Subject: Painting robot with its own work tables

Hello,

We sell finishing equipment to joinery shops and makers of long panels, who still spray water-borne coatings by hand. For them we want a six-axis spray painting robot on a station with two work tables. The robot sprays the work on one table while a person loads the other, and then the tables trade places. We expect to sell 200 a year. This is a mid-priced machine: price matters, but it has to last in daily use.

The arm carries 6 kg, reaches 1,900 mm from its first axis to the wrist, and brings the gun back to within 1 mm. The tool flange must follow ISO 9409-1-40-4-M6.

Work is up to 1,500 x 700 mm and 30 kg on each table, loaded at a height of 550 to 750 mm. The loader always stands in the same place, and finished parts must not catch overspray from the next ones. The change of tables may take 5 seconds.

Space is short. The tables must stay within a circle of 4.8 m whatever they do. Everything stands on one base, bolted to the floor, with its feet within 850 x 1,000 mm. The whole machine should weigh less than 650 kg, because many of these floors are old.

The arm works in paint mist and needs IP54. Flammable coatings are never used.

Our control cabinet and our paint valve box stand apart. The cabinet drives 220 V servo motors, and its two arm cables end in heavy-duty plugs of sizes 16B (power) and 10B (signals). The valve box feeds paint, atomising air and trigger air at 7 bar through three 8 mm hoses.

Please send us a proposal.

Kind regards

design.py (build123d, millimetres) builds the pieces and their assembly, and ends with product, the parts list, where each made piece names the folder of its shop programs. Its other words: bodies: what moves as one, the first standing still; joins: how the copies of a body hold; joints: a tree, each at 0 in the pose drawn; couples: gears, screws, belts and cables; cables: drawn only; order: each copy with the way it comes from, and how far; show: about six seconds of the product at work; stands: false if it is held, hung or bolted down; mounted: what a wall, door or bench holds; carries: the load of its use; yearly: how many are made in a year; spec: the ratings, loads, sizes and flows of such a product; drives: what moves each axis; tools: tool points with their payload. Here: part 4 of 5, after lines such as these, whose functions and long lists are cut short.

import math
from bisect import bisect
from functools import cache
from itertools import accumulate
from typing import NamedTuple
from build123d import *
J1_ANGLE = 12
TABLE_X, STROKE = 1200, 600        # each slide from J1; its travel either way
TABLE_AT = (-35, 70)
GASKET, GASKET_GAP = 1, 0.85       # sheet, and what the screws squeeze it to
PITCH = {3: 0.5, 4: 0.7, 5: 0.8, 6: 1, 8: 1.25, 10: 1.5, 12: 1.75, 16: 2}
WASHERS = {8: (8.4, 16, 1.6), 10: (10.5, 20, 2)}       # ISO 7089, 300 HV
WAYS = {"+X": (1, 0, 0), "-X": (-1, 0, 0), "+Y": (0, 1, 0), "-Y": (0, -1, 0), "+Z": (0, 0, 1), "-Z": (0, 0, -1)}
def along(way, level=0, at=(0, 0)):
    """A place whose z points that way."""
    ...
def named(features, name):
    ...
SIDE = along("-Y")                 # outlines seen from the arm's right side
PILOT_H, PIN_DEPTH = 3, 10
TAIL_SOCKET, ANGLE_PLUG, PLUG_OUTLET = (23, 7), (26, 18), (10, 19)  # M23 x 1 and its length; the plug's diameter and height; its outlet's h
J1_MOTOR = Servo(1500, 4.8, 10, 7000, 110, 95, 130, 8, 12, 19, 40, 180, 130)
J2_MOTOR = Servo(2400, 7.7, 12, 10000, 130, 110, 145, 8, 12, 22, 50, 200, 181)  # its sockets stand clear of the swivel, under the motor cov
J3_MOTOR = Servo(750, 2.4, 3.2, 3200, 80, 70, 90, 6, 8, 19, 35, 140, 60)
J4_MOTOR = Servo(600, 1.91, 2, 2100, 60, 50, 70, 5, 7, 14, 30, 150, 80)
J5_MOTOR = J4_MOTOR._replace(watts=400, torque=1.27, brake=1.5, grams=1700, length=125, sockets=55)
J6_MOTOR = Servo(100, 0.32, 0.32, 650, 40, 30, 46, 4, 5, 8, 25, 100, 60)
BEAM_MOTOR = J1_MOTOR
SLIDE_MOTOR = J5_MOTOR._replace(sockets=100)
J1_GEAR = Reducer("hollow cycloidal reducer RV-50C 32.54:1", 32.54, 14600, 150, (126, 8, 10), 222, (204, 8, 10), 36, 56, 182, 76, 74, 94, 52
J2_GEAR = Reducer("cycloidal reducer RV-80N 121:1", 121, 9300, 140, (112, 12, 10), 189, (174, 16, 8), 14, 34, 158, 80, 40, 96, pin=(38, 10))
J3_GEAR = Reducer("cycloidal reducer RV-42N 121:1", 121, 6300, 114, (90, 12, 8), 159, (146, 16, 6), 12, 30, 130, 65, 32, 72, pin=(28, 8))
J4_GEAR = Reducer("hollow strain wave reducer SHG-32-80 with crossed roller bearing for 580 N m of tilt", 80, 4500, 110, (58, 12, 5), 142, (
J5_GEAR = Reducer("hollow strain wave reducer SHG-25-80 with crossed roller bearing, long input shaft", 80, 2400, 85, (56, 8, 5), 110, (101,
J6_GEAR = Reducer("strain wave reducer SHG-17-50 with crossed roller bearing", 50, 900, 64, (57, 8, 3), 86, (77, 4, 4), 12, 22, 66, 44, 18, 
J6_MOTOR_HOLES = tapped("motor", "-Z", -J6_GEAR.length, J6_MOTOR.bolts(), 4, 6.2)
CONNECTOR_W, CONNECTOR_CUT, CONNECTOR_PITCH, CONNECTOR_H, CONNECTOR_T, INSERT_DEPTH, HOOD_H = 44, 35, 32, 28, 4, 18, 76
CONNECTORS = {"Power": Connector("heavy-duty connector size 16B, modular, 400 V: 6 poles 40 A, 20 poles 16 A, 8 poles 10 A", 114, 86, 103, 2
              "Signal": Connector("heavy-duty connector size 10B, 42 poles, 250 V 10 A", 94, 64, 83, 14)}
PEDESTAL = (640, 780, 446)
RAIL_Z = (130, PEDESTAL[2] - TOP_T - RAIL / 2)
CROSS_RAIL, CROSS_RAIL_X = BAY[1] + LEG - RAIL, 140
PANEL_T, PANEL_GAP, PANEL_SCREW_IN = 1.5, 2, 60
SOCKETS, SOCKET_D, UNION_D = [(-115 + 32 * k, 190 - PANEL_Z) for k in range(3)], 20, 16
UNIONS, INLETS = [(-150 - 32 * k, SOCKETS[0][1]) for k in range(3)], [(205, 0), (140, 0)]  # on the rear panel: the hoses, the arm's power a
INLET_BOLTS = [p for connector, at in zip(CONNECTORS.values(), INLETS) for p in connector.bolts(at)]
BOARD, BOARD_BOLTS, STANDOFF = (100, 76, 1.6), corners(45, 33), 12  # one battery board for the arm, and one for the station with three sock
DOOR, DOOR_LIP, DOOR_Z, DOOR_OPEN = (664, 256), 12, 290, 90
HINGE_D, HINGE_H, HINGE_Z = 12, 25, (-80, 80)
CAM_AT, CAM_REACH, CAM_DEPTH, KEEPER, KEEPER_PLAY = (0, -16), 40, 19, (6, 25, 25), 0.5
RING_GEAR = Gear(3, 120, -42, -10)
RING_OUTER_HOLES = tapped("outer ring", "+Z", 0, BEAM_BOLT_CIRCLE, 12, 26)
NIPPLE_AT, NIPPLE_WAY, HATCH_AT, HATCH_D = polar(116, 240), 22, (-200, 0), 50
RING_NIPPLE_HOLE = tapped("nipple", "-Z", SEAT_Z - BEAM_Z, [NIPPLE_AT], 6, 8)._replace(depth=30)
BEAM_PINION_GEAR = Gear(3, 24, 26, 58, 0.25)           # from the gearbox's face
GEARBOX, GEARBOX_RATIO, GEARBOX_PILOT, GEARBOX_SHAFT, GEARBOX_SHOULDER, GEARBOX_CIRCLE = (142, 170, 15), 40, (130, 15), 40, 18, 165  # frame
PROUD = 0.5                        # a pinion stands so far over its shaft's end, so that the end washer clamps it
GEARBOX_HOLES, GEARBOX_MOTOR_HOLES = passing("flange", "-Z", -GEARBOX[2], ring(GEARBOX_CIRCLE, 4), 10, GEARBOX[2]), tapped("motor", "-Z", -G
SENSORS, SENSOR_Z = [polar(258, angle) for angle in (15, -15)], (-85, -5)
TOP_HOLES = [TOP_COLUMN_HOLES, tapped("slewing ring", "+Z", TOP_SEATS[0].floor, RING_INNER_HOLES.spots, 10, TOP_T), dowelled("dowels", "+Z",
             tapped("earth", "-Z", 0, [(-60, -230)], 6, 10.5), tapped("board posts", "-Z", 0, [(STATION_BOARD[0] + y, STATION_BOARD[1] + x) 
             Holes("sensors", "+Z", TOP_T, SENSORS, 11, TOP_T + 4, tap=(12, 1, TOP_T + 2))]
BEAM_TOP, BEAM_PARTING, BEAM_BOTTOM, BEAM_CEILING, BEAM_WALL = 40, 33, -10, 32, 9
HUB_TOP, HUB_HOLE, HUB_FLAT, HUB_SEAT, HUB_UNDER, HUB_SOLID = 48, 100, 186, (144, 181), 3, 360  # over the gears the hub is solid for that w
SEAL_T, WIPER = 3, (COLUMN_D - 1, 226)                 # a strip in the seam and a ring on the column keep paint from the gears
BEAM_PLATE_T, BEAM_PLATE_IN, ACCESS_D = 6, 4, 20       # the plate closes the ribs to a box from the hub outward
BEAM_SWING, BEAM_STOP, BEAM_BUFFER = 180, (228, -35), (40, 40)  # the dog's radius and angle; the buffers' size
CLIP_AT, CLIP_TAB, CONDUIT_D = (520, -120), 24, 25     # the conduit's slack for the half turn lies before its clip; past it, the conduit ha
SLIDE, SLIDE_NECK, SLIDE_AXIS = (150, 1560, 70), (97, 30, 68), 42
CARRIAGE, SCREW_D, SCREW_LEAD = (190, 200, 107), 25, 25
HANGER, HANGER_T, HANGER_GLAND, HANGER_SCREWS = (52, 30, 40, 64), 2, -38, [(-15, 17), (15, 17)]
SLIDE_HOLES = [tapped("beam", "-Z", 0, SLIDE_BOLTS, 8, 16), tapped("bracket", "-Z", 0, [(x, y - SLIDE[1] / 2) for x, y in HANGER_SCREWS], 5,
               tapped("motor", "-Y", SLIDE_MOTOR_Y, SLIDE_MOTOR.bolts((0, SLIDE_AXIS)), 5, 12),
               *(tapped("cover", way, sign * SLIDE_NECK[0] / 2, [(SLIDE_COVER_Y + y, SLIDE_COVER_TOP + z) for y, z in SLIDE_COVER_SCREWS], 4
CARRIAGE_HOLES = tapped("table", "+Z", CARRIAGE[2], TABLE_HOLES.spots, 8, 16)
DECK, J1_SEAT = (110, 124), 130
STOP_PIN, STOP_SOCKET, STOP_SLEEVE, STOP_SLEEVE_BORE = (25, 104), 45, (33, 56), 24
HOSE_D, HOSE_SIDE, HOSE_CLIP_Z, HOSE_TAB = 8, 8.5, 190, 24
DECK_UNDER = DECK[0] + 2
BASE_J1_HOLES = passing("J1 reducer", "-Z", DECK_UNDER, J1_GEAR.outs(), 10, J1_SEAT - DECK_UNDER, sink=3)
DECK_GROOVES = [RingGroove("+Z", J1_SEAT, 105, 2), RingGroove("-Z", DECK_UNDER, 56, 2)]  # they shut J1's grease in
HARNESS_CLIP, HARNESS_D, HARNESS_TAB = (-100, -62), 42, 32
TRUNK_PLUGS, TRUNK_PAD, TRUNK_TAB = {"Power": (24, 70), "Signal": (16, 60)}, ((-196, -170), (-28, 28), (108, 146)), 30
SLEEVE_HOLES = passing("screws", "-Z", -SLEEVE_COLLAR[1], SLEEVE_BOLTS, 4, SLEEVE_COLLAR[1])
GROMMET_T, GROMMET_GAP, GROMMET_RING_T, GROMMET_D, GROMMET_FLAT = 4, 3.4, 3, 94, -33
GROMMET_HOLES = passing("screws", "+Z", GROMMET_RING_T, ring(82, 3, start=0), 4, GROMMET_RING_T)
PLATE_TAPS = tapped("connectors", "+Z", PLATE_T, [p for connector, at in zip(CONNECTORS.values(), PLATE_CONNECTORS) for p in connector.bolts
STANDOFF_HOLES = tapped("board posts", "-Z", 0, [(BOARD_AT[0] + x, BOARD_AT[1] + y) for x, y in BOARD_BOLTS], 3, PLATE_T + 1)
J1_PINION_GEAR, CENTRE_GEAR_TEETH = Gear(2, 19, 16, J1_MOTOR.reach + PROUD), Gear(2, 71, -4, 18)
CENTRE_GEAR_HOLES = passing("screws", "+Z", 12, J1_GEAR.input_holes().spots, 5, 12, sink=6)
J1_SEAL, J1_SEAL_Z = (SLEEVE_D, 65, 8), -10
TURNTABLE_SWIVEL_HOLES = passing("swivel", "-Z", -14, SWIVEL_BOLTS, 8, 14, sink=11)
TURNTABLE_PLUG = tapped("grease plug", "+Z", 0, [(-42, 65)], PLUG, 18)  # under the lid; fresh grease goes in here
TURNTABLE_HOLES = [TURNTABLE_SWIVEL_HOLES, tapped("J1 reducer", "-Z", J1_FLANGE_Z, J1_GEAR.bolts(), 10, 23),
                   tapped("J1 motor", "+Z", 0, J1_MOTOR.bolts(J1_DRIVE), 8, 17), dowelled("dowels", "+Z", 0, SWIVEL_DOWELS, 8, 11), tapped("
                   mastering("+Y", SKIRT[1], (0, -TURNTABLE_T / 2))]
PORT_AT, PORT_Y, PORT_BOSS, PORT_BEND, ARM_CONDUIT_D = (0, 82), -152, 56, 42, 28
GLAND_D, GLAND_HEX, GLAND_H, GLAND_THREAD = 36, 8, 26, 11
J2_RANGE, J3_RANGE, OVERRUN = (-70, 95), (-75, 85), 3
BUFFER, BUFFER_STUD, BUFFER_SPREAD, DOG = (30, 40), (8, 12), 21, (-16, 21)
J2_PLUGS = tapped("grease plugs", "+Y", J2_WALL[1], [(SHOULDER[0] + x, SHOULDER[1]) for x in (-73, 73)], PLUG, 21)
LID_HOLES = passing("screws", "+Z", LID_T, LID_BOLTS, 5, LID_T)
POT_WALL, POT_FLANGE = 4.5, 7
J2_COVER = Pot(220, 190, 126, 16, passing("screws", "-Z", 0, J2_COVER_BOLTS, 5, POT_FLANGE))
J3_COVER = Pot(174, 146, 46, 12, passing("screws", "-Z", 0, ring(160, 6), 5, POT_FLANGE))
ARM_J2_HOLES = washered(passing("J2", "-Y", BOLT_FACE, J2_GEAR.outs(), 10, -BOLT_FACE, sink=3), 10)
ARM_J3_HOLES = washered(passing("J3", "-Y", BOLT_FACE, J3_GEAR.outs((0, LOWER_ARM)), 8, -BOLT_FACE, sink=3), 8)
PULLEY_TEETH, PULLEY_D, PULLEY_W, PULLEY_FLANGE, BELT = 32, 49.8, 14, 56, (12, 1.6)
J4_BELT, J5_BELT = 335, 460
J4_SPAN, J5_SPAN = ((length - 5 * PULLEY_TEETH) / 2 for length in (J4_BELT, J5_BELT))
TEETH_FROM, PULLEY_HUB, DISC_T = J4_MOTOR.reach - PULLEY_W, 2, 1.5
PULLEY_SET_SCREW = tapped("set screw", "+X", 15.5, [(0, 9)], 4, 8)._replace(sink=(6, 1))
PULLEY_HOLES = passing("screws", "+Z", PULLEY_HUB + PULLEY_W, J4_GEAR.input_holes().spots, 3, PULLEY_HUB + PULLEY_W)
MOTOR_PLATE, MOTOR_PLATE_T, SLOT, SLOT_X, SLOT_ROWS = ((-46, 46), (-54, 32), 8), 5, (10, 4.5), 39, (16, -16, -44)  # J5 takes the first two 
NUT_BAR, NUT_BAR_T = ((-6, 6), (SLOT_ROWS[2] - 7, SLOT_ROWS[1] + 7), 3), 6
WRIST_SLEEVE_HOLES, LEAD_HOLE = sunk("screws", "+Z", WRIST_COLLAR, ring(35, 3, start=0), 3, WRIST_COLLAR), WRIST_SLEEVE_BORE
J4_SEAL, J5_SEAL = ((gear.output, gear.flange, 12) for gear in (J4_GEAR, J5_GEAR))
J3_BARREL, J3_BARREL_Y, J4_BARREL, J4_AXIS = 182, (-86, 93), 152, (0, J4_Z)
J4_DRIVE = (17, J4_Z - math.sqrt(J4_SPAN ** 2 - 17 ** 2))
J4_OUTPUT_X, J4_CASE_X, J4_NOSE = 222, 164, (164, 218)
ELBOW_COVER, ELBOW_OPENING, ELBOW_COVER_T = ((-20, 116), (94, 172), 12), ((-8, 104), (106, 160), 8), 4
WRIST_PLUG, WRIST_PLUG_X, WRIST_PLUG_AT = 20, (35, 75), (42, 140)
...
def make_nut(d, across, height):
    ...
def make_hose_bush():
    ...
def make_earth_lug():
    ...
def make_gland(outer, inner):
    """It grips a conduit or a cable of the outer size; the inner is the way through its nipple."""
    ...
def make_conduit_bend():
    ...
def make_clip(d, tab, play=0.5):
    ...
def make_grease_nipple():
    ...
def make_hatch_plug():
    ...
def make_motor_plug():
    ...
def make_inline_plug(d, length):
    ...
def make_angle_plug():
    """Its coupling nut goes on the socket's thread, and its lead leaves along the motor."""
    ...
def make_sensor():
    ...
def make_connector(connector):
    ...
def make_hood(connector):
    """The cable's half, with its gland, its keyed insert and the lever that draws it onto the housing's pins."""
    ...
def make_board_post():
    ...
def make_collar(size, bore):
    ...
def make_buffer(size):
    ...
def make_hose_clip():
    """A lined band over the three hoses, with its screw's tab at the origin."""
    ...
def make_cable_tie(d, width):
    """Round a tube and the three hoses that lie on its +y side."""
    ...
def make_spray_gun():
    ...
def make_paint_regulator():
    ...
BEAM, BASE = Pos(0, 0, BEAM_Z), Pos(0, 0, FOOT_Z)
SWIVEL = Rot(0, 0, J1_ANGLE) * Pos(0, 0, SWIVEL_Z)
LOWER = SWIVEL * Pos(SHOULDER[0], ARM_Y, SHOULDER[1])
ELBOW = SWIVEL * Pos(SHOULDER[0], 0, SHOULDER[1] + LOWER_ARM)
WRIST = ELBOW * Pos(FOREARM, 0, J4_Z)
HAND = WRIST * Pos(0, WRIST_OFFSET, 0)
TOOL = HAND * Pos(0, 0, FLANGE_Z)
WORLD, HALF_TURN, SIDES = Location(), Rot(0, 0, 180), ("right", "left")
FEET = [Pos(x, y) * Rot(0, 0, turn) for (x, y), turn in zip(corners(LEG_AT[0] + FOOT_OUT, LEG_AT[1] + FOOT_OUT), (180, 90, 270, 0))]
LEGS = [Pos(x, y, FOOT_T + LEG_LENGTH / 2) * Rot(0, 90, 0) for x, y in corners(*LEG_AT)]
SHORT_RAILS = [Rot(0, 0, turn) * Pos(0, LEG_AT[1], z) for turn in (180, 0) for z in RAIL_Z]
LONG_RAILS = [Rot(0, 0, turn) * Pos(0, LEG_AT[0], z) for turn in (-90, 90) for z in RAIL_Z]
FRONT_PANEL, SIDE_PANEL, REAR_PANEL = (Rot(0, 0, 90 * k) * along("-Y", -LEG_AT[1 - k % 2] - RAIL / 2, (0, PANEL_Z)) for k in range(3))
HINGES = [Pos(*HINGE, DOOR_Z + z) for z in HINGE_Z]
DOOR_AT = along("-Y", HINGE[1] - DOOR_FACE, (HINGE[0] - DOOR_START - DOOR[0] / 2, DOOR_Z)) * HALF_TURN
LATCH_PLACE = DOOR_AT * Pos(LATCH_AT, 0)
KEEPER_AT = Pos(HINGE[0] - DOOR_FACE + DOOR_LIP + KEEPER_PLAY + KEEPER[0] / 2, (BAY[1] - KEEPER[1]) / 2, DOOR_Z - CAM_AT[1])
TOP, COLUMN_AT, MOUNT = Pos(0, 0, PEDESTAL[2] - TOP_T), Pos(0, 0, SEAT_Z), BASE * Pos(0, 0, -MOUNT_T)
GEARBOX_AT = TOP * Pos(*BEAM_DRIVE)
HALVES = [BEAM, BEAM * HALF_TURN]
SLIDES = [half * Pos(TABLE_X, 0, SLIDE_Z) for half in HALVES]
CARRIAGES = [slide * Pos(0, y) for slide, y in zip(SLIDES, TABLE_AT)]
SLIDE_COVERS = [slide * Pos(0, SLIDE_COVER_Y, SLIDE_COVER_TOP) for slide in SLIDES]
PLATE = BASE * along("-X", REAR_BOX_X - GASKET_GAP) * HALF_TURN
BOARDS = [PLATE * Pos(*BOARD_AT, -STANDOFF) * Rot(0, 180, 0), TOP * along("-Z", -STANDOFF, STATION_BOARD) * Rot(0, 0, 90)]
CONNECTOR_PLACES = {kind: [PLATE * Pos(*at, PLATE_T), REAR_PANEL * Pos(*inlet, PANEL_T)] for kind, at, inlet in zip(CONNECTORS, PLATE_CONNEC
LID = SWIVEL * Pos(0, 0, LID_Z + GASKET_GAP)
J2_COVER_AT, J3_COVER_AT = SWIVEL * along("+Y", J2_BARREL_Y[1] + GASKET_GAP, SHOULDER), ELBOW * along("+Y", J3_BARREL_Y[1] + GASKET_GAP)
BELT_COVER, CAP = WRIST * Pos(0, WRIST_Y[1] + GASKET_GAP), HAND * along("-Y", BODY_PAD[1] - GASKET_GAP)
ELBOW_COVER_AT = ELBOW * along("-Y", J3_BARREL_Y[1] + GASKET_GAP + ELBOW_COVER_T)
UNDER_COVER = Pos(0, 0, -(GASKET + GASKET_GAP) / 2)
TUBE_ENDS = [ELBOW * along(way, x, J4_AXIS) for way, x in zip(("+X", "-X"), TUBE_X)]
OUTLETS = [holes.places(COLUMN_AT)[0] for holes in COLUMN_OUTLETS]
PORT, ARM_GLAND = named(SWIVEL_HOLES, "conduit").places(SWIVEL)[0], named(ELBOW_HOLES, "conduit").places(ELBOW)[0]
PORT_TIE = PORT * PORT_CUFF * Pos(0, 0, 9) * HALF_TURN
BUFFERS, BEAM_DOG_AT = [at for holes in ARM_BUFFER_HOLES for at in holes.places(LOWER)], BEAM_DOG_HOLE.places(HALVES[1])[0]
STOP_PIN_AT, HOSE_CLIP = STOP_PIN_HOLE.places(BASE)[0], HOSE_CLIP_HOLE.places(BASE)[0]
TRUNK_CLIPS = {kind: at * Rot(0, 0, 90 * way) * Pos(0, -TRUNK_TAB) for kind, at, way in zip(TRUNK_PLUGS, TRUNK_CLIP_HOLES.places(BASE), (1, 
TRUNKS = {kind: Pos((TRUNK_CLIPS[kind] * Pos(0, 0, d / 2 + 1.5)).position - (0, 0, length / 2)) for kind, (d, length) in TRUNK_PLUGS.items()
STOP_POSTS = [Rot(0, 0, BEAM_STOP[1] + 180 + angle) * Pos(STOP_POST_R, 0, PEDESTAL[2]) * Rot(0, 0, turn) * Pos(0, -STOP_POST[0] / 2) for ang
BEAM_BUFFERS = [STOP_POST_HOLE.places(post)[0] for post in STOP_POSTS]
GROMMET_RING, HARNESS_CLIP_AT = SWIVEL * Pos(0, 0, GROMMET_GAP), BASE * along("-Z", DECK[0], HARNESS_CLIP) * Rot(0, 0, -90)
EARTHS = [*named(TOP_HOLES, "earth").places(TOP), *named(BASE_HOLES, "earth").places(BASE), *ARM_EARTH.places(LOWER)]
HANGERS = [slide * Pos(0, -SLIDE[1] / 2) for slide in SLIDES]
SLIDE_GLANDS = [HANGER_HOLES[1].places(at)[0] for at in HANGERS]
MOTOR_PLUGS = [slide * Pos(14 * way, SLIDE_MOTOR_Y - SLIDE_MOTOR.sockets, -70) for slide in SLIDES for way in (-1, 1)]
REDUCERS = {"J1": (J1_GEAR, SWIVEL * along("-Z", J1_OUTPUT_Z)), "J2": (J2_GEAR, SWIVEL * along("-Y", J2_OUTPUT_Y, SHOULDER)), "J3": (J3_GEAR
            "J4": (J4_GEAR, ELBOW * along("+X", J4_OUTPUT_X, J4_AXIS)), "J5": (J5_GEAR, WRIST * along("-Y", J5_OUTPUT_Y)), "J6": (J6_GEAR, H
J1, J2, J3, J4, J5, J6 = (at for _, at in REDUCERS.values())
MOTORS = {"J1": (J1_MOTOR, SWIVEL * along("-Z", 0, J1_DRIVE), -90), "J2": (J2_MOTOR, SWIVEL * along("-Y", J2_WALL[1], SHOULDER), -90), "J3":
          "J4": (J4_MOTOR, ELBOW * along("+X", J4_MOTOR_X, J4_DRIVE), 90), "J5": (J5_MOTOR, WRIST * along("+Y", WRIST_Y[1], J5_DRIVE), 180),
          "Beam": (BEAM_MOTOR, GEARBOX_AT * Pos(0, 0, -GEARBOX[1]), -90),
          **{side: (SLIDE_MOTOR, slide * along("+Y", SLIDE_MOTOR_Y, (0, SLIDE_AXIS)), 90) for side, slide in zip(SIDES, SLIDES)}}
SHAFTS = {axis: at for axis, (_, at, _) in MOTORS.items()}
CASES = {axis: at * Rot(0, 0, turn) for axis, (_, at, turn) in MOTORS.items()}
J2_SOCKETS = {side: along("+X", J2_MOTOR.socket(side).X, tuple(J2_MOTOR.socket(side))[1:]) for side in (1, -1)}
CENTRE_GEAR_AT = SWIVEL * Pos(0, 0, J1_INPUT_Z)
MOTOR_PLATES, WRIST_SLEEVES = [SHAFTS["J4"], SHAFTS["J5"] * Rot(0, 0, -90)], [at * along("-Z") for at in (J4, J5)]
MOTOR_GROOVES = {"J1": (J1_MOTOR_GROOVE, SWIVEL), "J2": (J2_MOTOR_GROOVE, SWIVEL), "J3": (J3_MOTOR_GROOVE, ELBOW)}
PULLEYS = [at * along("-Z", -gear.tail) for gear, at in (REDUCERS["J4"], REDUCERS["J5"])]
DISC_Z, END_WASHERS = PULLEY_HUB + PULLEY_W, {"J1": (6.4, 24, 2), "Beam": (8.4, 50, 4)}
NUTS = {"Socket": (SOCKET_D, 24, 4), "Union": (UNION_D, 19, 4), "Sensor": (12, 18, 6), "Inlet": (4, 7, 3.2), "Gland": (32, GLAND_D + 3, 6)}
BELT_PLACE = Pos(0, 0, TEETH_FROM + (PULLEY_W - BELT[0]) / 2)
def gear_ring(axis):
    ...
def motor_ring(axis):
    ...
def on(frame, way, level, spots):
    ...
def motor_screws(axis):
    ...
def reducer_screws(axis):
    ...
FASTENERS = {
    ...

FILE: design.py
    "connectors": ("ISO4762 M4x10", "frame", PLATE_TAPS.places(PLATE, CONNECTOR_T)),
    **{f"{use} board": ("ISO7380 M3x6", "frame", on(at, "+Z", BOARD[2], BOARD_BOLTS)) for use, at in zip(("arm", "station"), BOARDS)},

    "J1 sleeve": ("ISO4762 M4x12", "frame", SLEEVE_HOLES.places(BASE * Pos(0, 0, DECK_UNDER))),
    "grommet": ("ISO4762 M4x12", "swivel", GROMMET_HOLES.places(GROMMET_RING)),
    "J1 output": ("ISO4762 M10x40", "frame", BASE_J1_HOLES.places(BASE)),
    "J1 reducer": ("ISO4762 M10x40", "swivel", reducer_screws("J1")),
    "J1 centre gear": ("ISO4762 M5x20", "J1 input", CENTRE_GEAR_HOLES.places(CENTRE_GEAR_AT)),
    "J1 pinion": ("ISO4762 M6x12", "J1 rotor", [SHAFTS["J1"] * Pos(0, 0, J1_PINION_GEAR.top + END_WASHERS["J1"][2])]),
    "J1 motor": ("ISO4762 M8x25", "swivel", motor_screws("J1")),
    "J1 plug": ("ISO7380 M8x10", "swivel", TURNTABLE_PLUG.places(SWIVEL)),
    "swivel dowels": ("ISO2338 8x20", "swivel", named(TURNTABLE_HOLES, "dowels").places(SWIVEL, -10)),
    "swivel": ("ISO4762 M8x30", "swivel", TURNTABLE_SWIVEL_HOLES.places(SWIVEL)),
    "lid": ("ISO7380 M5x16", "swivel", LID_HOLES.places(LID)),
    "J2 reducer": ("ISO4762 M8x35", "swivel", reducer_screws("J2")),
    "J2 motor": ("ISO4762 M8x30", "swivel", motor_screws("J2")),
    "J2 plugs": ("ISO7380 M8x10", "swivel", J2_PLUGS.places(SWIVEL)),
    "J2 cover": ("ISO4762 M5x16", "swivel", on(J2_COVER_AT, "+Z", POT_FLANGE, J2_COVER.holes.spots)),
    "J2 output": ("ISO4762 M10x40", "lower arm", ARM_J2_HOLES.places(LOWER, WASHERS[10][2])),
    **{f"{axis} pin": (f"ISO2338 {gear.pin[1]}x20", "lower arm", gear.pin_hole().places(at, -PIN_DEPTH)) for axis, (gear, at) in REDUCERS.items() if gear.pin},
    "J3 output": ("ISO4762 M8x35", "lower arm", ARM_J3_HOLES.places(LOWER, WASHERS[8][2])),
    "J3 reducer": ("ISO4762 M6x30", "elbow", reducer_screws("J3")),
    "J3 motor": ("ISO4762 M6x20", "elbow", motor_screws("J3")),
    "J3 plugs": ("ISO7380 M8x10", "elbow", J3_PLUGS.places(ELBOW)),
    "J3 cover": ("ISO4762 M5x16", "elbow", on(J3_COVER_AT, "+Z", POT_FLANGE, J3_COVER.holes.spots)),
    "elbow cover": ("ISO7380 M4x12", "elbow", named(ELBOW_HOLES, "elbow cover").places(ELBOW, GASKET_GAP + ELBOW_COVER_T)),
    "J4 dowels": ("ISO2338 6x16", "elbow", named(ELBOW_HOLES, "dowels").places(ELBOW, -8)),
    "J4 case": ("ISO4762 M6x35", "elbow", J4_CASE_HOLES.places(ELBOW)),
    "J4 plate": ("ISO4762 M4x40", "elbow", J4_PLATE_HOLES.places(ELBOW)),
    "J5 plate": ("ISO4762 M4x12", "forearm", J5_PLATE_HOLES.places(WRIST, MOTOR_PLATE_T)),
    **{f"{axis} sleeve": ("ISO10642 M3x10", body, WRIST_SLEEVE_HOLES.places(at)) for axis, body, at in zip(("J4", "J5"), ("forearm", "wrist"), WRIST_SLEEVES)},
    "forearm pin": ("ISO2338 4x12", "forearm", named(OUTPUT_FLANGE_HOLES, "dowel").places(J4, -TUBE_PIN_DEPTH)),
    "wrist pin": ("ISO2338 4x12", "forearm", named(WRIST_HOLES, "dowel").places(WRIST, -TUBE_PIN_DEPTH)),
    **{use: row for axis, body, pulley in zip(("J4", "J5"), ("elbow", "forearm"), PULLEYS) for use, row in {
        f"{axis} reducer": (f"ISO4762 M{REDUCERS[axis][0].flange_bolts[2]}x25", body, reducer_screws(axis)),
        f"{axis} motor": ("ISO4762 M5x12", body, motor_screws(axis)),
        f"{axis} pulley": ("ISO4762 M3x25", f"{axis} input", PULLEY_HOLES.places(pulley, DISC_T)),
        f"{axis} set screw": ("ISO4026 M4x6", f"{axis} rotor", PULLEY_SET_SCREW.places(SHAFTS[axis], -0.4))}.items()},
    "J4 output": ("ISO4762 M5x16", "forearm", OUTPUT_FLANGE_HOLES[0].places(J4)),
    "forearm": ("ISO4762 M5x20", "forearm", TUBE_FLANGE_HOLES.places(TUBE_ENDS[0])),
    "wrist housing": ("ISO4762 M5x20", "forearm", TUBE_FLANGE_HOLES.places(TUBE_ENDS[1])),
    "belt cover": ("ISO4762 M3x12", "forearm", on(BELT_COVER, "+Y", COVER_FLANGE, BELT_COVER_BOLTS)),
    "J5 output": ("ISO4762 M5x20", "wrist", BODY_J5_HOLES.places(HAND)),
    "wrist cap": ("ISO10642 M3x10", "wrist", CAP_HOLES.places(CAP)),
    "J6 motor": ("ISO4762 M4x10", "wrist", motor_screws("J6")),
    "nose cone": ("ISO4762 M4x30", "wrist", NOSE_HOLES.places(J6)),
    "J6 output": ("ISO4762 M3x12", "tool", TOOL_FLANGE_HOLES[0].places(J6)),
    "tool pin": ("ISO2338 6x10", "tool", named(TOOL_FLANGE_HOLES, "pin").places(J6, -6)),
    "bracket": ("ISO4762 M6x16", "tool", named(BRACKET_HOLES, "flange").places(TOOL)),
    "gun": ("ISO4762 M5x16", "tool", named(BRACKET_HOLES, "gun").places(TOOL)),
    "regulator": ("ISO4762 M6x10", "tool", named(BRACKET_HOLES, "regulator").places(TOOL, 4)),
}


def screws(standard):
    return [at * make_screw(standard) for kind, _, places in FASTENERS.values() if kind == standard for at in places]


def placed(piece, places):
    return [at * piece for at in places]


if __name__ == "__main__":
    assembly = Compound(children=[
        *placed(make_foot_plate(), FEET),  # Foot plate
        *placed(make_leg(), LEGS),  # Leg
        *placed(make_short_rail(), SHORT_RAILS),  # Short rail
        *placed(make_long_rail(), LONG_RAILS),  # Long rail
        *placed(make_cross_rail(), [Pos(way * CROSS_RAIL_X, 0, RAIL_Z[1]) * Rot(0, 0, 90) for way in (-1, 1)]),  # Cross rail
        TOP * make_top_plate(),  # Top plate-1
        Pos(0, 0, PEDESTAL[2]) * make_gear_guard(),  # Gear guard-1
        *placed(make_stop_post(), STOP_POSTS),  # Stop post
        KEEPER_AT * make_latch_keeper(),  # Latch keeper-1
        *placed(make_earth_lug(), EARTHS),  # Earth lug
        FRONT_PANEL * make_front_panel(),  # Front panel-1
        REAR_PANEL * make_rear_panel(),  # Rear panel-1
        SIDE_PANEL * make_side_panel(),  # Side panel-1
        *placed(make_panel_socket(), on(FRONT_PANEL, "+Z", PANEL_T, SOCKETS)),  # Panel socket
        *placed(make_hose_union(), on(REAR_PANEL, "+Z", PANEL_T, UNIONS)),  # Hose union
        *placed(make_nut(*NUTS["Socket"]), on(FRONT_PANEL, "-Z", 0, SOCKETS)),  # Socket nut
        *placed(make_nut(*NUTS["Union"]), on(REAR_PANEL, "-Z", 0, UNIONS)),  # Union nut
        *placed(make_nut(*NUTS["Inlet"]), on(REAR_PANEL, "-Z", 0, INLET_BOLTS)),  # Inlet nut
        *placed(make_hinge(False), HINGES),  # Hinge pin half
        *placed(make_hinge(True), HINGES),  # Hinge socket half
        DOOR_AT * make_door(),  # Door-1
        LATCH_PLACE * make_latch(),  # Latch-1
        LATCH_PLACE * make_latch_cam(),  # Latch cam-1
        GEARBOX_AT * make_gearbox_case(),  # Beam gearbox-1
        GEARBOX_AT * make_gearbox_input(),  # Beam gearbox input-1
        GEARBOX_AT * make_gearbox_output(),  # Beam gearbox output-1
        CASES["Beam"] * make_motor(BEAM_MOTOR),  # Beam motor-1
        SHAFTS["Beam"] * make_rotor(BEAM_MOTOR),  # Beam rotor-1
        GEARBOX_AT * make_beam_pinion(),  # Beam pinion-1
        GEARBOX_AT * Pos(0, 0, BEAM_PINION_GEAR.top) * make_washer(*END_WASHERS["Beam"]),  # Beam end washer-1
        BEAM * make_slewing_ring(False),  # Slewing ring inner-1
        BEAM * make_slewing_ring(True),  # Slewing ring outer-1
        *placed(make_grease_nipple(), RING_NIPPLE_HOLE.places(BEAM)),  # Grease nipple
        TOP * along("-Z", 0, HATCH_AT) * make_hatch_plug(),  # Hatch plug-1
        *placed(make_sensor(), on(BEAM, "+Z", 0, SENSORS)),  # Beam sensor
        *placed(make_nut(*NUTS["Sensor"]), on(TOP, "-Z", 0, SENSORS)),  # Sensor nut
        COLUMN_AT * make_column(),  # Column-1
        BEAM * Pos(0, 0, HUB_TOP) * make_wiper_ring(),  # Wiper ring-1
        OUTLETS[4] * make_hose_bush(),  # Hose bush-1
        MOUNT * make_mounting_plate(),  # Mounting plate-1
        *placed(make_beam_half(), HALVES),  # Beam half
        *placed(make_beam_plate(), [half * Pos(0, 0, BEAM_BOTTOM - BEAM_PLATE_T) for half in HALVES]),  # Beam plate
        *placed(make_seam_strip(), [half * along("+X", -SEAL_T / 2) for half in HALVES]),  # Seam strip
        BEAM_DOG_AT * make_beam_dog(),  # Beam dog-1
        *placed(make_buffer(BEAM_BUFFER), BEAM_BUFFERS),  # Beam buffer
        *placed(make_clip(CONDUIT_D, CLIP_TAB), [half * Pos(*CLIP_AT, BEAM_TOP) * Rot(0, 0, 90) for half in HALVES]),  # Conduit clip
        *placed(make_slide_body(), SLIDES),  # Slide body
        *placed(make_slide_screw(), [slide * along("+Y", 0, (0, SLIDE_AXIS)) for slide in SLIDES]),  # Slide ball screw
        *placed(make_slide_carriage(), CARRIAGES),  # Slide carriage
        *placed(make_motor(SLIDE_MOTOR), [CASES[side] for side in SIDES]),  # Slide motor
        *placed(make_rotor(SLIDE_MOTOR), [SHAFTS[side] for side in SIDES]),  # Slide rotor
        *placed(make_slide_motor_cover(), SLIDE_COVERS),  # Slide motor cover
        *placed(make_conduit_bracket(), HANGERS),  # Conduit bracket
        *placed(make_gland(CONDUIT_D, CONDUIT_D - 9), SLIDE_GLANDS),  # Slide gland
        *placed(make_nut(*NUTS["Gland"]), [at * along("-Z", -HANGER_T) for at in SLIDE_GLANDS]),  # Gland nut
        *placed(make_motor_plug(), MOTOR_PLUGS),  # Slide motor plug
        *placed(make_table(), [at * Pos(0, 0, CARRIAGE[2]) for at in CARRIAGES]),  # Table
        *placed(make_gland(CONDUIT_D, CONDUIT_D - 3), OUTLETS[:2]),  # Column gland
        OUTLETS[2] * make_gland(CONNECTORS["Power"].cable, CONDUIT_D),  # Power gland-1
        OUTLETS[3] * make_gland(CONNECTORS["Signal"].cable, CONDUIT_D),  # Signal gland-1
        PORT * make_conduit_bend(),  # Conduit bend-1
        PORT_TIE * make_cable_tie(GLAND_D, 5),  # Hose tie-1
        ARM_GLAND * make_gland(ARM_CONDUIT_D, ARM_CONDUIT_D - 3),  # Arm gland-1
        BASE * make_base(),  # Base-1
        DECK_GROOVES[0].place(BASE) * make_o_ring(*DECK_GROOVES[0][2:4]),  # Deck O-ring-1
        DECK_GROOVES[1].place(BASE) * make_o_ring(*DECK_GROOVES[1][2:4]),  # Sleeve O-ring-1
        HARNESS_CLIP_AT * make_clip(HARNESS_D, HARNESS_TAB),  # Harness clip-1
        HOSE_CLIP * make_hose_clip(),  # Hose clip-1
        STOP_PIN_AT * Pos(0, 0, -STOP_SOCKET) * make_j1_stop_pin(),  # J1 stop pin-1
        STOP_PIN_AT * make_collar(STOP_SLEEVE, STOP_SLEEVE_BORE),  # Stop sleeve-1
        TRUNKS["Power"] * make_inline_plug(*TRUNK_PLUGS["Power"]),  # Power trunk plug-1
        TRUNKS["Signal"] * make_inline_plug(*TRUNK_PLUGS["Signal"]),  # Signal trunk plug-1
        TRUNK_CLIPS["Power"] * make_clip(TRUNK_PLUGS["Power"][0], TRUNK_TAB, 0),  # Power trunk clip-1
        TRUNK_CLIPS["Signal"] * make_clip(TRUNK_PLUGS["Signal"][0], TRUNK_TAB, 0),  # Signal trunk clip-1
        PLATE * UNDER_COVER * make_connector_gasket(),  # Connector gasket-1
        PLATE * make_connector_plate(),  # Connector plate-1
        *placed(make_connector(CONNECTORS["Power"]), CONNECTOR_PLACES["Power"]),  # Power connector
        *placed(make_connector(CONNECTORS["Signal"]), CONNECTOR_PLACES["Signal"]),  # Signal connector
        CONNECTOR_PLACES["Power"][0] * make_hood(CONNECTORS["Power"]),  # Power hood-1
        CONNECTOR_PLACES["Signal"][0] * make_hood(CONNECTORS["Signal"]),  # Signal hood-1
        *placed(make_board_post(), STANDOFF_HOLES.places(PLATE) + named(TOP_HOLES, "board posts").places(TOP)),  # Board post
        *placed(make_battery_board(), BOARDS),  # Battery board
        BASE * Pos(0, 0, DECK_UNDER) * make_j1_sleeve(),  # J1 sleeve-1
        SWIVEL * Pos(0, 0, (GROMMET_GAP - GROMMET_T) / 2) * make_harness_grommet(),  # Harness grommet-1
        GROMMET_RING * make_grommet_ring(),  # Grommet ring-1
        J1 * make_reducer_case(J1_GEAR),  # J1 reducer-1
        J1 * make_reducer_input(J1_GEAR),  # J1 reducer input-1
        BASE * along("-Z", J1_SEAT) * make_reducer_output(J1_GEAR),  # J1 reducer output-1
        gear_ring("J1"),  # J1 reducer O-ring-1
        CENTRE_GEAR_AT * make_j1_centre_gear(),  # J1 centre gear-1
        CASES["J1"] * make_motor(J1_MOTOR),  # J1 motor-1
        SHAFTS["J1"] * make_rotor(J1_MOTOR),  # J1 rotor-1
        motor_ring("J1"),  # J1 motor O-ring-1
        SHAFTS["J1"] * make_j1_pinion(),  # J1 pinion-1
        SHAFTS["J1"] * Pos(0, 0, J1_PINION_GEAR.top) * make_washer(*END_WASHERS["J1"]),  # J1 end washer-1
        SWIVEL * make_turntable(),  # Turntable-1
        SWIVEL * Pos(0, 0, J1_SEAL_Z) * make_lip_seal(*J1_SEAL),  # J1 seal-1
        *placed(make_buffer(BUFFER), BUFFERS),  # Buffer
        SWIVEL * make_swivel(),  # Swivel-1
        LID * UNDER_COVER * make_lid_gasket(),  # Lid gasket-1
        LID * make_swivel_lid(),  # Swivel lid-1
        J2 * make_reducer_case(J2_GEAR),  # J2 reducer-1
        J2 * make_reducer_input(J2_GEAR, J2_MOTOR),  # J2 reducer input-1
        J2 * make_reducer_output(J2_GEAR),  # J2 reducer output-1
        gear_ring("J2"),  # J2 reducer O-ring-1
        CASES["J2"] * make_motor(J2_MOTOR),  # J2 motor-1
        SHAFTS["J2"] * make_rotor(J2_MOTOR),  # J2 rotor-1
        motor_ring("J2"),  # J2 motor O-ring-1
        *placed(make_angle_plug(), [CASES["J2"] * at for at in J2_SOCKETS.values()]),  # J2 motor plug
        J2_COVER_AT * UNDER_COVER * make_j2_cover_gasket(),  # J2 cover gasket-1
        J2_COVER_AT * make_j2_motor_cover(),  # J2 motor cover-1
        LOWER * make_lower_arm(),  # Lower arm-1
        *placed(make_washer(*WASHERS[10]), ARM_J2_HOLES.places(LOWER)),  # Washer M10
        *placed(make_washer(*WASHERS[8]), ARM_J3_HOLES.places(LOWER)),  # Washer M8
        J3 * make_reducer_case(J3_GEAR),  # J3 reducer-1
        J3 * make_reducer_input(J3_GEAR, J3_MOTOR),  # J3 reducer input-1
        J3 * make_reducer_output(J3_GEAR),  # J3 reducer output-1
        gear_ring("J3"),  # J3 reducer O-ring-1
        CASES["J3"] * make_motor(J3_MOTOR),  # J3 motor-1
        SHAFTS["J3"] * make_rotor(J3_MOTOR),  # J3 rotor-1
        motor_ring("J3"),  # J3 motor O-ring-1
        J3_COVER_AT * UNDER_COVER * make_j3_cover_gasket(),  # J3 cover gasket-1
        J3_COVER_AT * make_j3_motor_cover(),  # J3 motor cover-1
        ELBOW * make_elbow(),  # Elbow-1
        ELBOW_COVER_AT * Pos(0, 0, ELBOW_COVER_T + GASKET_GAP) * UNDER_COVER * make_elbow_gasket(),  # Elbow gasket-1
        ELBOW_COVER_AT * make_elbow_cover(),  # Elbow cover-1
        ELBOW * along("+X", WRIST_PLUG_X[0], WRIST_PLUG_AT) * make_inline_plug(WRIST_PLUG, WRIST_PLUG_X[1] - WRIST_PLUG_X[0]),  # Wrist plug-1
        ELBOW * make_j4_housing(),  # J4 housing-1
        J4 * make_reducer_case(J4_GEAR),  # J4 reducer-1
        J4 * make_reducer_input(J4_GEAR),  # J4 reducer input-1
        J4 * make_reducer_output(J4_GEAR),  # J4 reducer output-1
        CASES["J4"] * make_motor(J4_MOTOR),  # J4 motor-1
        SHAFTS["J4"] * make_rotor(J4_MOTOR),  # J4 rotor-1
        SHAFTS["J4"] * BELT_PLACE * Rot(0, 0, math.degrees(math.acos(-J4_DRIVE[0] / J4_SPAN))) * make_belt(J4_SPAN),  # J4 belt-1
        *placed(make_motor_plate(), MOTOR_PLATES),  # Motor plate
        *placed(make_nut_bar(), [SHAFTS["J4"] * Pos(way * SLOT_X, 0, -NUT_BAR_T) for way in (-1, 1)]),  # Nut bar
        *placed(make_motor_pulley(), [SHAFTS["J4"], SHAFTS["J5"]]),  # Motor pulley
        *placed(make_driven_pulley(), PULLEYS),  # Driven pulley
        *placed(make_pulley_disc(), [at * Pos(0, 0, DISC_Z) for at in PULLEYS]),  # Pulley disc
        *placed(make_wrist_sleeve(), WRIST_SLEEVES),  # Wrist sleeve
        ELBOW * along("-X", J4_NOSE[1], J4_AXIS) * make_lip_seal(*J4_SEAL),  # J4 seal-1
        WRIST * along("+Y", WRIST_Y[0]) * make_lip_seal(*J5_SEAL),  # J5 seal-1
        J4 * make_j4_output_flange(),  # J4 output flange-1
        *placed(make_o_ring(*OUTPUT_GROOVE[2:4]), [OUTPUT_GROOVE.place(J4), BODY_GROOVES[0].place(HAND)]),  # Output O-ring
        *placed(make_o_ring(*TUBE_GROOVE[2:4]), map(TUBE_GROOVE.place, TUBE_ENDS)),  # Forearm O-ring
        *placed(make_tube_flange(), TUBE_ENDS),  # Tube flange
        TUBE_ENDS[0] * Pos(0, 0, TUBE_NECK) * make_forearm_tube(),  # Forearm tube-1

        *placed(make_cable_tie(TUBE[0], 8), [ELBOW * along("+X", x, J4_AXIS) for x in TIES]),  # Cable tie
        WRIST * make_wrist_housing(),  # Wrist housing-1
        J5 * make_reducer_case(J5_GEAR),  # J5 reducer-1
        J5 * make_reducer_input(J5_GEAR),  # J5 reducer input-1
        J5 * make_reducer_output(J5_GEAR),  # J5 reducer output-1
        WRIST * along("-Y", TAIL_BEARING_Y) * make_bearing_ring(True),  # Tail bearing outer-1
        WRIST * along("-Y", TAIL_BEARING_Y) * make_bearing_ring(False),  # Tail bearing inner-1
        CASES["J5"] * make_motor(J5_MOTOR),  # J5 motor-1
        SHAFTS["J5"] * make_rotor(J5_MOTOR),  # J5 rotor-1
        SHAFTS["J5"] * BELT_PLACE * make_belt(J5_SPAN),  # J5 belt-1
        BELT_COVER * Pos(0, UNDER_COVER.position.Z + GASKET) * SIDE * make_belt_cover_gasket(),  # Belt cover gasket-1
        BELT_COVER * make_belt_cover(),  # Belt cover-1
        HAND * make_wrist_body(),  # Wrist body-1
        CAP * UNDER_COVER * make_cap_gasket(),  # Cap gasket-1
        CAP * make_wrist_cap(),  # Wrist cap-1
        J6 * make_reducer_case(J6_GEAR),  # J6 reducer-1
        J6 * make_reducer_input(J6_GEAR, J6_MOTOR),  # J6 reducer input-1
        J6 * make_reducer_output(J6_GEAR),  # J6 reducer output-1
        BODY_GROOVES[1].place(HAND) * make_o_ring(*BODY_GROOVES[1][2:4]),  # J6 O-ring-1
        CASES["J6"] * make_motor(J6_MOTOR),  # J6 motor-1
        SHAFTS["J6"] * make_rotor(J6_MOTOR),  # J6 rotor-1
        J6 * make_nose_cone(),  # Nose cone-1
        J6 * along("-Z", NOSE_TIP) * make_lip_seal(*NOSE_SEAL),  # J6 seal-1
        J6 * make_tool_flange(),  # Tool flange-1
        TOOL * make_gun_bracket(),  # Gun bracket-1
        TOOL * make_spray_gun(),  # Spray gun-1
        TOOL * make_paint_regulator(),  # Paint regulator-1
        *screws("ISO4762 M3x12"),  # Cap screw M3x12
        *screws("ISO4762 M3x25"),  # Cap screw M3x25, thread lock
        *screws("ISO4762 M4x10"),  # Cap screw M4x10, thread lock
        *screws("ISO4762 M4x12"),  # Cap screw M4x12, thread lock
        *screws("ISO4762 M4x25"),  # Cap screw M4x25
        *screws("ISO4762 M4x30"),  # Cap screw M4x30
        *screws("ISO4762 M4x40"),  # Cap screw M4x40
        *screws("ISO4762 M5x12"),  # Cap screw M5x12
        *screws("ISO4762 M5x16"),  # Cap screw M5x16
        *screws("ISO4762 M5x20"),  # Cap screw M5x20
        *screws("ISO4762 M5x25"),  # Cap screw M5x25
        *screws("ISO4762 M6x10"),  # Cap screw M6x10, thread lock
        *screws("ISO4762 M6x12"),  # Cap screw M6x12, thread lock
        *screws("ISO4762 M6x16"),  # Cap screw M6x16
        *screws("ISO4762 M6x20"),  # Cap screw M6x20, thread lock
        *screws("ISO4762 M6x30"),  # Cap screw M6x30
        *screws("ISO4762 M6x35"),  # Cap screw M6x35
        *screws("ISO4762 M8x12"),  # Cap screw M8x12, thread lock
        *screws("ISO4762 M8x16"),  # Cap screw M8x16, thread lock
        *screws("ISO4762 M8x25"),  # Cap screw M8x25, thread lock
        *screws("ISO4762 M8x30"),  # Cap screw M8x30, thread lock
        *screws("ISO4762 M8x35"),  # Cap screw M8x35
        *screws("ISO4762 M10x30"),  # Cap screw M10x30
        *screws("ISO4762 M10x40"),  # Cap screw M10x40
        *screws("ISO4762 M10x60"),  # Cap screw M10x60
        *screws("ISO4762 M12x35"),  # Cap screw M12x35
        *screws("ISO4762 M12x55"),  # Cap screw M12x55
        *screws("ISO4762 M16x45"),  # Cap screw M16x45, thread lock
        *screws("ISO7380 M3x6"),  # Button screw M3x6
        *screws("ISO7380 M4x6"),  # Button screw M4x6
        *screws("ISO7380 M4x8"),  # Button screw M4x8
        *screws("ISO7380 M4x12"),  # Button screw M4x12
        *screws("ISO7380 M5x10"),  # Button screw M5x10
        *screws("ISO7380 M5x16"),  # Button screw M5x16, thread lock
        *screws("ISO7380 M6x10"),  # Button screw M6x10
        *screws("ISO7380 M8x10"),  # Button screw M8x10, thread lock
        *screws("ISO10642 M3x10"),  # Countersunk screw M3x10
        *screws("ISO10642 M8x20"),  # Countersunk screw M8x20
        *screws("ISO10642 M12x35"),  # Countersunk screw M12x35
        *screws("ISO4026 M4x6"),  # Set screw M4x6, thread lock
        *screws("ISO4026 M12x12"),  # Set screw M12x12, thread lock
        *screws("ISO2338 4x12"),  # Dowel pin 4x12
        *screws("ISO2338 6x10"),  # Dowel pin 6x10
        *screws("ISO2338 6x16"),  # Dowel pin 6x16
        *screws("ISO2338 8x20"),  # Dowel pin 8x20
        *screws("ISO2338 10x20"),  # Dowel pin 10x20
    ])


# ---- Parts list
BLUE, BLACK, WHITE, STEEL = "#14304d paint", "#141414 paint", "#eeeedd paint", "steel"
S235, SHEET, CAST, IRON, ALLOY, FKM = "mild steel S235", "steel DC01", "aluminium A356", "ductile iron", "aluminium 6061-T6", "rubber FKM"
MADE = [
    (S235, BLACK, "Foot plate", "Leg", "Short rail", "Long rail", "Cross rail", "Top plate", "Stop post", "Latch keeper"),
    (SHEET, BLACK, "Gear guard", "Front panel", "Rear panel", "Side panel", "Door", "Conduit bracket"),
    (SHEET, WHITE, "Slide motor cover"),
    (S235, WHITE, "Column", "Mounting plate"),
    (CAST, WHITE, "Beam half"),
    (ALLOY, WHITE, "Beam plate", "Table", "Gun bracket"),
    (IRON, BLUE, "Base"),
    (CAST, BLUE, "Turntable", "Swivel", "J2 motor cover", "Lower arm", "Elbow", "J3 motor cover", "J4 housing", "Wrist housing", "Belt cover", "Wrist body"),
    (ALLOY, BLUE, "Connector plate", "Swivel lid", "Elbow cover", "J4 output flange", "Tube flange", "Forearm tube", "Wrist cap", "Nose cone"),
    (ALLOY, "aluminium", "Motor pulley", "Driven pulley", "Pulley disc"),
    (S235, "zinc steel", "Motor plate", "Nut bar", "Grommet ring", "Beam dog"),
    ("case-hardening steel 16MnCr5", STEEL, "Beam pinion", "J1 pinion"),
    ("alloy steel 42CrMo4", STEEL, "J1 centre gear"),
    ("steel C45", STEEL, "J1 sleeve"),
    ("structural steel S355", "zinc steel", "J1 stop pin"),
    ("stainless steel 304", "stainless steel", "Tool flange"),
    ("acetal (POM)", "white plastic", "Wrist sleeve"),
    (FKM, "black rubber", "Connector gasket", "Lid gasket", "J2 cover gasket", "J3 cover gasket", "Elbow gasket", "Belt cover gasket", "Cap gasket", "Harness grommet"),
    ("rubber EPDM", "white rubber", "Seam strip", "Wiper ring"),
    ("FR4", "green plastic", "Battery board"),
]
KINDS = {"ISO4762": "Cap screw", "ISO7380": "Button screw", "ISO10642": "Countersunk screw", "ISO4026": "Set screw", "ISO2338": "Dowel pin"}
# Thread lock holds the screws that turn or shake, and seals those whose holes reach a grease room or pass a gasket
LOCKED = ("ISO4762 M3x25", "ISO4762 M4x10", "ISO4762 M4x12", "ISO4762 M6x10", "ISO4762 M6x12", "ISO4762 M6x20", "ISO4762 M8x12", "ISO4762 M8x16", "ISO4762 M8x25",
          "ISO4762 M8x30", "ISO4762 M16x45", "ISO7380 M5x16", "ISO7380 M8x10", "ISO4026 M4x6", "ISO4026 M12x12")


def title(standard):
    kind, size = standard.split()
    return f"{KINDS[kind]} {size}" + ", thread lock" * (standard in LOCKED)


def bought(label, material, finish, grams, *holes, threads=()):
    threads = [*threads, *(thread for pattern in holes for thread in pattern.threads())]
    return {"bought": label, "material": material, "finish": finish, "grams": round(grams), **({"threads": threads} if threads else {})}


def thread(d, pitch, a, b, male=True):
    return {"male": male, "d": d, "pitch": pitch, "from": [0, 0, a], "to": [0, 0, b]}


def motor_parts(axis, motor):
    end = [end_hole(motor.shaft, motor.reach)] if motor.shaft >= 19 else []
    mouths = [motor.socket(side) for side in (1, -1)] * motor.tail_sockets()
    sockets = [{"male": True, "d": TAIL_SOCKET[0], "pitch": 1, "from": list(at), "to": list(at - (TAIL_SOCKET[1] + 2, 0, 0))} for at in mouths]
    return {f"{axis} motor": bought(motor.label(axis), "aluminium", "black paint", 0.75 * motor.grams, threads=sockets), f"{axis} rotor": bought(motor.label(axis), STEEL, STEEL, 0.25 * motor.grams, *end)}


def reducer_parts(axis, gear):
    part = lambda finish, share, *holes: bought(f"{axis} {gear.label}", STEEL, finish, share * gear.grams, *holes)
    return {f"{axis} reducer": part("blackened steel", 0.5, *[J6_MOTOR_HOLES] * (gear is J6_GEAR)), f"{axis} reducer output": part(STEEL, 0.45, gear.output_holes()),
            f"{axis} reducer input": part(STEEL, 0.05, *[gear.input_holes()] * bool(gear.hollow))}


def seal(shaft, d, width):
    return bought(f"FKM shaft seal DIN 3760 {shaft} x {d} x {width}", FKM, "brown rubber", (d - shaft) * d * width / 500)


GEARBOX_NAME = f"planetary gearbox {GEARBOX[0]} frame {GEARBOX_RATIO}:1, 630 N m, 14 kN radial on its {GEARBOX_SHAFT} mm shaft"
RING_NAME = f"four-point ball slewing bearing, {RING_GEAR.teeth} induction-hardened outer teeth of module {RING_GEAR.module}, with pilot, pin holes and grease port"
SLIDE_NAME = (f"covered ball screw slide, {SLIDE[0]} wide, stroke {2 * STROKE}, screw {SCREW_D} x {SCREW_LEAD} with a support bearing at each end; "
              "with rubber end buffers, 24 V limit and home switches on one socket, and an earthing brush to its carriage")
HINGE_NAME, BEARING_NAME = f"weld-on lift-off hinge {HINGE_D} x {2 * HINGE_H}", "ball bearing 6808-2RS 40 x 52 x 7"
LATCH_NAME = "flush swing-handle cabinet lock with quarter-turn cam, blocked by its folded handle"
PIECES = {
    **{name: {"folder": name.lower().replace(" ", "_"), "material": material, "finish": finish} for material, finish, *names in MADE for name in names},
    **{title(standard): {"bought": standard} for standard, _, _ in FASTENERS.values()},
    **{name: part for axis in REDUCERS for name, part in (reducer_parts(axis, REDUCERS[axis][0]) | motor_parts(axis, MOTORS[axis][0])).items()},
    **motor_parts("Beam", BEAM_MOTOR), **motor_parts("Slide", SLIDE_MOTOR),
    **{f"{axis} reducer O-ring": {"bought": f"ORING {REDUCERS[axis][0].pilot - 5}x3", "material": FKM} for axis in ("J1", "J2", "J3")},
    **{f"{name} O-ring": {"bought": f"ORING {groove.bore}x{groove.cord}", "material": FKM} for name, groove in
       (("Deck", DECK_GROOVES[0]), ("Sleeve", DECK_GROOVES[1]), ("Output", OUTPUT_GROOVE), ("Forearm", TUBE_GROOVE), ("J6", BODY_GROOVES[1]),
        *((f"{axis} motor", groove) for axis, (groove, _) in MOTOR_GROOVES.items()))},
    **{f"Washer M{size}": {"bought": f"ISO7089 M{size}"} for size in WASHERS},
    **{f"{axis} end washer": bought(f"shaft end washer {bore} x {d} x {t}", STEEL, "blackened steel", d * d * t / 170) for axis, (bore, d, t) in END_WASHERS.items()},
    **{f"{axis} belt": bought(f"timing belt HTD {length}-5M-{BELT[0]}", "rubber", "black rubber", length / 22) for axis, length in (("J4", J4_BELT), ("J5", J5_BELT))},
    "J1 seal": seal(*J1_SEAL), "J4 seal": seal(*J4_SEAL), "J5 seal": seal(*J5_SEAL), "J6 seal": seal(*NOSE_SEAL),
    "Tail bearing outer": bought(BEARING_NAME, STEEL, STEEL, 18), "Tail bearing inner": bought(BEARING_NAME, STEEL, STEEL, 15),
    "Beam gearbox": bought(GEARBOX_NAME, STEEL, "black paint", 12100, GEARBOX_MOTOR_HOLES), "Beam gearbox input": bought(GEARBOX_NAME, STEEL, STEEL, 480),
    "Beam gearbox output": bought(GEARBOX_NAME, STEEL, STEEL, 4400, end_hole(GEARBOX_SHAFT, BEAM_PINION_GEAR.top - PROUD)),
    "Slewing ring inner": bought(RING_NAME, STEEL, STEEL, 9300, RING_NIPPLE_HOLE), "Slewing ring outer": bought(RING_NAME, STEEL, STEEL, 12500, RING_OUTER_HOLES),
    "Slide body": bought(SLIDE_NAME, "aluminium", WHITE, 21000, *SLIDE_HOLES), "Slide ball screw": bought(SLIDE_NAME, STEEL, STEEL, 5800),
    "Slide carriage": bought(SLIDE_NAME, "aluminium", WHITE, 4200, CARRIAGE_HOLES),
    "Hinge pin half": bought(HINGE_NAME, STEEL, BLACK, 45), "Hinge socket half": bought(HINGE_NAME, STEEL, BLACK, 32),
    "Latch": bought(LATCH_NAME, "zinc", "chrome", 150, LATCH_HOLES), "Latch cam": bought(LATCH_NAME, STEEL, "zinc steel", 25),
    "Panel socket": bought("M23 hybrid panel socket, each with a key of its own, 4 power contacts 630 V 30 A and 15 signal contacts", "brass", "nickel", 50, threads=[thread(SOCKET_D, 1.5, 0, -12)]),
    "Hose union": bought("bulkhead union M16 for 8 mm hose, with earth tag", "stainless steel 316", "stainless steel", 45, threads=[thread(UNION_D, 1, 0, -16)]),
    "Socket nut": bought("panel nut M20 x 1.5", "brass", "nickel", 6, threads=[thread(SOCKET_D, 1.5, 0, 4, False)]),
    "Union nut": bought("panel nut M16 x 1", "brass", "nickel", 4, threads=[thread(UNION_D, 1, 0, 4, False)]),
    "Gland nut": bought("lock nut M32 x 1.5", "PA6", "black plastic", 4, threads=[thread(32, 1.5, 0, NUTS["Gland"][2], False)]),
    "Hose clip": bought(f"lined clip for three {HOSE_D} mm hoses", "stainless steel 304", "stainless steel", 14),
    "Hose bush": bought("cable bush M32 x 1.5 with rounded bore 27", "PA6", "black plastic", 8, threads=[thread(32, 1.5, 0, -24)]),
    "Earth lug": bought("toothed ring terminal M6, angled, for 2.5 mm2", "copper", "tin", 3),
    "Sensor nut": {"bought": "ISO4035 M12x1"}, "Inlet nut": {"bought": "ISO4032 M4"},
    "Grease nipple": bought("grease nipple DIN 71412 A M6", STEEL, "zinc steel", 3, threads=[thread(6, 1, 0, -5.5)]),
    "Hatch plug": bought(f"rubber blanking plug for a {HATCH_D} mm hole", "rubber NBR", "black rubber", 12),
    "Beam sensor": bought("inductive proximity sensor M12 x 1, 24 V PNP, flush, 4 mm range", "brass", "nickel", 45, threads=[thread(12, 1, *SENSOR_Z)]),
    **{name: bought(f"{kind} M32 x 1.5 for {what}", "PA6", "black plastic", grams, threads=[thread(32, 1.5, 0, -GLAND_THREAD)]) for name, kind, what, grams in (
        ("Column gland", "gland", f"{CONDUIT_D} mm corrugated conduit", 32), ("Arm gland", "gland", f"{ARM_CONDUIT_D} mm corrugated conduit", 32),
        ("Slide gland", "gland", f"{CONDUIT_D} mm corrugated conduit, with a sealing insert for three leads", 36),
        ("Conduit bend", "swept 90 degree fitting with swivel nipple", f"{ARM_CONDUIT_D} mm corrugated conduit", 60),
        *((f"{kind} gland", "gland", f"{connector.cable} mm cable", 34) for kind, connector in CONNECTORS.items()))},
    "Conduit clip": bought(f"P-clip for {CONDUIT_D} mm conduit", STEEL, "zinc steel", 18), "Harness clip": bought(f"lined P-clip {HARNESS_D} mm", STEEL, "zinc steel", 28),
    "Cable tie": bought("cable tie 370 x 8", "PA6", "white plastic", 5), "Hose tie": bought("cable tie 200 x 5", "PA6", "white plastic", 2),
    **{f"{kind} {half}": bought(f"{connector.label}; bulkhead housing, and hood with locking lever and gland", "aluminium", "grey paint", grams * connector.length)
       for kind, connector in CONNECTORS.items() for half, grams in (("connector", 2.3), ("hood", 3))},
    "Slide motor plug": bought("latching in-line plug and socket for a servo's lead, keyed, 600 V 9 A", "PA6", "white plastic", 10),
    "Wrist plug": bought("hybrid in-line plug and socket, keyed, 8 power contacts 250 V 10 A and 20 signal contacts", "PA6", "black plastic", 25),
    "Power trunk plug": bought("in-line plug and socket, keyed, 21 power contacts 250 V 13 A", "PA6", "black plastic", 60),
    "Signal trunk plug": bought("screened push-pull in-line plug and socket, keyed, 26 signal contacts", "brass", "nickel", 35),
    **{f"{kind} trunk clip": bought(f"lined P-clip {d} mm", STEEL, "zinc steel", 0.7 * d) for kind, (d, _) in TRUNK_PLUGS.items()},
    "J2 motor plug": bought("angled M23 servo plug with coupling nut, keyed: one for power and brake, 630 V 30 A, one for the encoder", "zinc", "nickel", 55, threads=[thread(TAIL_SOCKET[0], 1, 0, -TAIL_SOCKET[1], False)]),
    "Board post": bought(f"hexagon spacer M3 x {STANDOFF} with a stud of 5, thread lock", "brass", "brass", 2, threads=[thread(3, 0.5, 0, -5), thread(3, 0.5, STANDOFF, 4, False)]),
    **{name: bought(f"bump stop {d} x {length}: polyurethane 95 Shore A on a steel plate with a stud M{BUFFER_STUD[0]} x {BUFFER_STUD[1]}, thread lock", "TPU", "black plastic", grams,
                    threads=[thread(BUFFER_STUD[0], PITCH[BUFFER_STUD[0]], 0, -BUFFER_STUD[1])]) for name, (d, length), grams in (("Buffer", BUFFER, 50), ("Beam buffer", BEAM_BUFFER, 80))},
    "Stop sleeve": bought(f"polyurethane tube {STOP_SLEEVE[0]} x {STOP_SLEEVE_BORE} x {STOP_SLEEVE[1]}, 95 Shore A", "TPU", "black plastic", 25),
    "Spray gun": bought("automatic air spray gun, 1.2 mm nozzle, 7 bar, air-opened needle", "stainless steel 316", "stainless steel", 520, GUN_HOLES),
    "Paint regulator": bought("paint pressure regulator 0.3 to 4 bar", "stainless steel 316", "stainless steel", 340),
}


def copies(name, count):
    return [f"{name}-{k + 1}" for k in range(count)]


def names(*pieces):
    """A piece's name alone stands for its first copy."""
    return [name if name[0] == "@" or name.rpartition("-")[2].isdigit() else name + "-1" for name in pieces]


def fastener_copies(use):
    standard, _, places = FASTENERS[use]
    uses = list(FASTENERS)
    before = sum(len(FASTENERS[other][2]) for other in uses[:uses.index(use)] if FASTENERS[other][0] == standard)
    return copies(title(standard), before + len(places))[before:]


# ---- Bodies and joints
BODIES = {
    "frame": [],
    "door": ["Door", "Latch", *copies("Hinge socket half", 2)],
    "latch cam": ["Latch cam"],
    "beam": ["Slewing ring outer", "Beam dog", *copies("Slide motor plug", 4),
             *(name for piece in ("Beam half", "Beam plate", "Seam strip", "Conduit clip", "Slide body", "Slide motor", "Slide motor cover", "Conduit bracket", "Slide gland", "Gland nut")
               for name in copies(piece, 2))],
    "beam pinion": ["Beam gearbox output", "Beam pinion", "Beam end washer"],
    "beam rotor": ["Beam rotor", "Beam gearbox input"],
    **{f"{side} table": [f"Slide carriage-{k}", f"Table-{k}"] for k, side in enumerate(SIDES, 1)},
    **{f"{side} screw": [f"Slide ball screw-{k}", f"Slide rotor-{k}"] for k, side in enumerate(SIDES, 1)},
    "swivel": ["Turntable", "Swivel", "J1 reducer", "J1 reducer O-ring", "J1 motor", "J1 motor O-ring", "J1 seal", "Lid gasket", "Swivel lid", "Conduit bend", "Hose tie",
               "Harness grommet", "Grommet ring", "J2 reducer", "J2 reducer O-ring", "J2 motor", "J2 motor O-ring", "J2 cover gasket", "J2 motor cover", *copies("J2 motor plug", 2)],
    "J1 input": ["J1 reducer input", "J1 centre gear"],
    "J1 rotor": ["J1 rotor", "J1 pinion", "J1 end washer"],
    "lower arm": ["Lower arm", "J2 reducer output", "J3 reducer output", *copies("Buffer", len(BUFFERS)), "Earth lug-3", *copies("Washer M10", 12), *copies("Washer M8", 12)],
    "elbow": ["Elbow", "J3 reducer", "J3 reducer O-ring", "J3 motor", "J3 motor O-ring", "J3 cover gasket", "J3 motor cover", "Arm gland", "J4 housing", "J4 reducer", "J4 motor",
              "Elbow gasket", "Elbow cover", "Wrist plug", "Motor plate-1", *copies("Nut bar", 2), "J4 belt", "J4 seal"],
    "forearm": ["J4 reducer output", "Wrist sleeve-1", "J4 output flange", "Output O-ring-1", *copies("Tube flange", 2), *copies("Forearm O-ring", 2), "Forearm tube", *copies("Cable tie", 2),
                "Wrist housing", "J5 reducer", "J5 motor", "Motor plate-2", "J5 belt", "J5 seal", "Tail bearing outer", "Belt cover gasket", "Belt cover"],
    "J4 input": ["J4 reducer input", "Driven pulley-1", "Pulley disc-1"],
    "J5 input": ["J5 reducer input", "Driven pulley-2", "Pulley disc-2", "Tail bearing inner"],
    "J4 rotor": ["J4 rotor", "Motor pulley-1"],
    "J5 rotor": ["J5 rotor", "Motor pulley-2"],
    **{f"{axis} rotor": [f"{axis} rotor", f"{axis} reducer input"] for axis in ("J2", "J3", "J6")},
    "wrist": ["Wrist body", "J5 reducer output", "Output O-ring-2", "J6 O-ring", "Wrist sleeve-2", "Cap gasket", "Wrist cap", "J6 reducer", "J6 motor", "Nose cone", "J6 seal"],
    "tool": ["Tool flange", "J6 reducer output", "Gun bracket", "Spray gun", "Paint regulator"],
}


def point(frame, *at):
    return (frame * Pos(*at)).position


def way_of(frame, way):
    return [round(v, 6) for v in point(frame, *WAYS[way]) - frame.position]


def joint(name, base, body, frame, way, span=None, kind="hinge", **words):
    return {"name": name, "type": kind, "on": base, "moves": body, "at": list(frame.position), "axis": way_of(frame, way), **({"range": list(span)} if span else {}), **words}


# The driven axes' ranges are the controller's, from the pose as drawn. In some poses the tables, the swivel or the gun's hoses end a move sooner
JOINTS = [
    joint("J1", "frame", "swivel", J1, "-Z", (-165 - J1_ANGLE, 165 - J1_ANGLE)),
    joint("J2", "swivel", "lower arm", J2, "-Z", J2_RANGE),
    joint("J3", "lower arm", "elbow", J3, "-Z", J3_RANGE),
    joint("J4", "elbow", "forearm", J4, "+Z", (-180, 180)),
    joint("J5", "forearm", "wrist", J5, "-Z", (-115 - 90, 115 - 90)),
    joint("J6", "wrist", "tool", J6, "+Z", (-360, 360)),
    joint("beam", "frame", "beam", BEAM, "+Z", (0, BEAM_SWING)),
    *(joint(f"{side} table", "beam", f"{side} table", at, "+Y", (-STROKE - y, STROKE - y), "slide") for side, at, y in zip(SIDES, CARRIAGES, TABLE_AT)),
    joint("door", "frame", "door", HINGES[0], "+Z", (-DOOR_OPEN, 0), lifts_off=True, holds_by="hand"),
    joint("latch", "door", "latch cam", LATCH_PLACE * Pos(*CAM_AT), "-Z", (0, 90), after={"door": -DOOR_OPEN}, holds_by=names("Latch cam", "Latch")),
    joint("J1 input", "swivel", "J1 input", J1, "-Z"), joint("J4 input", "elbow", "J4 input", J4, "+Z"), joint("J5 input", "forearm", "J5 input", J5, "-Z"),
    *(joint(f"{axis} rotor", base, f"{axis} rotor", SHAFTS[axis], way) for axis, base, way in
      (("J1", "swivel", "-Z"), ("J2", "swivel", "-Z"), ("J3", "elbow", "-Z"), ("J4", "elbow", "+Z"), ("J5", "forearm", "+Z"), ("J6", "wrist", "+Z"))),
    joint("beam pinion", "frame", "beam pinion", GEARBOX_AT, "+Z"), joint("beam rotor", "frame", "beam rotor", SHAFTS["Beam"], "+Z"),
    *(joint(f"{side} screw", "beam", f"{side} screw", SHAFTS[side], "+Z") for side in SIDES),
]
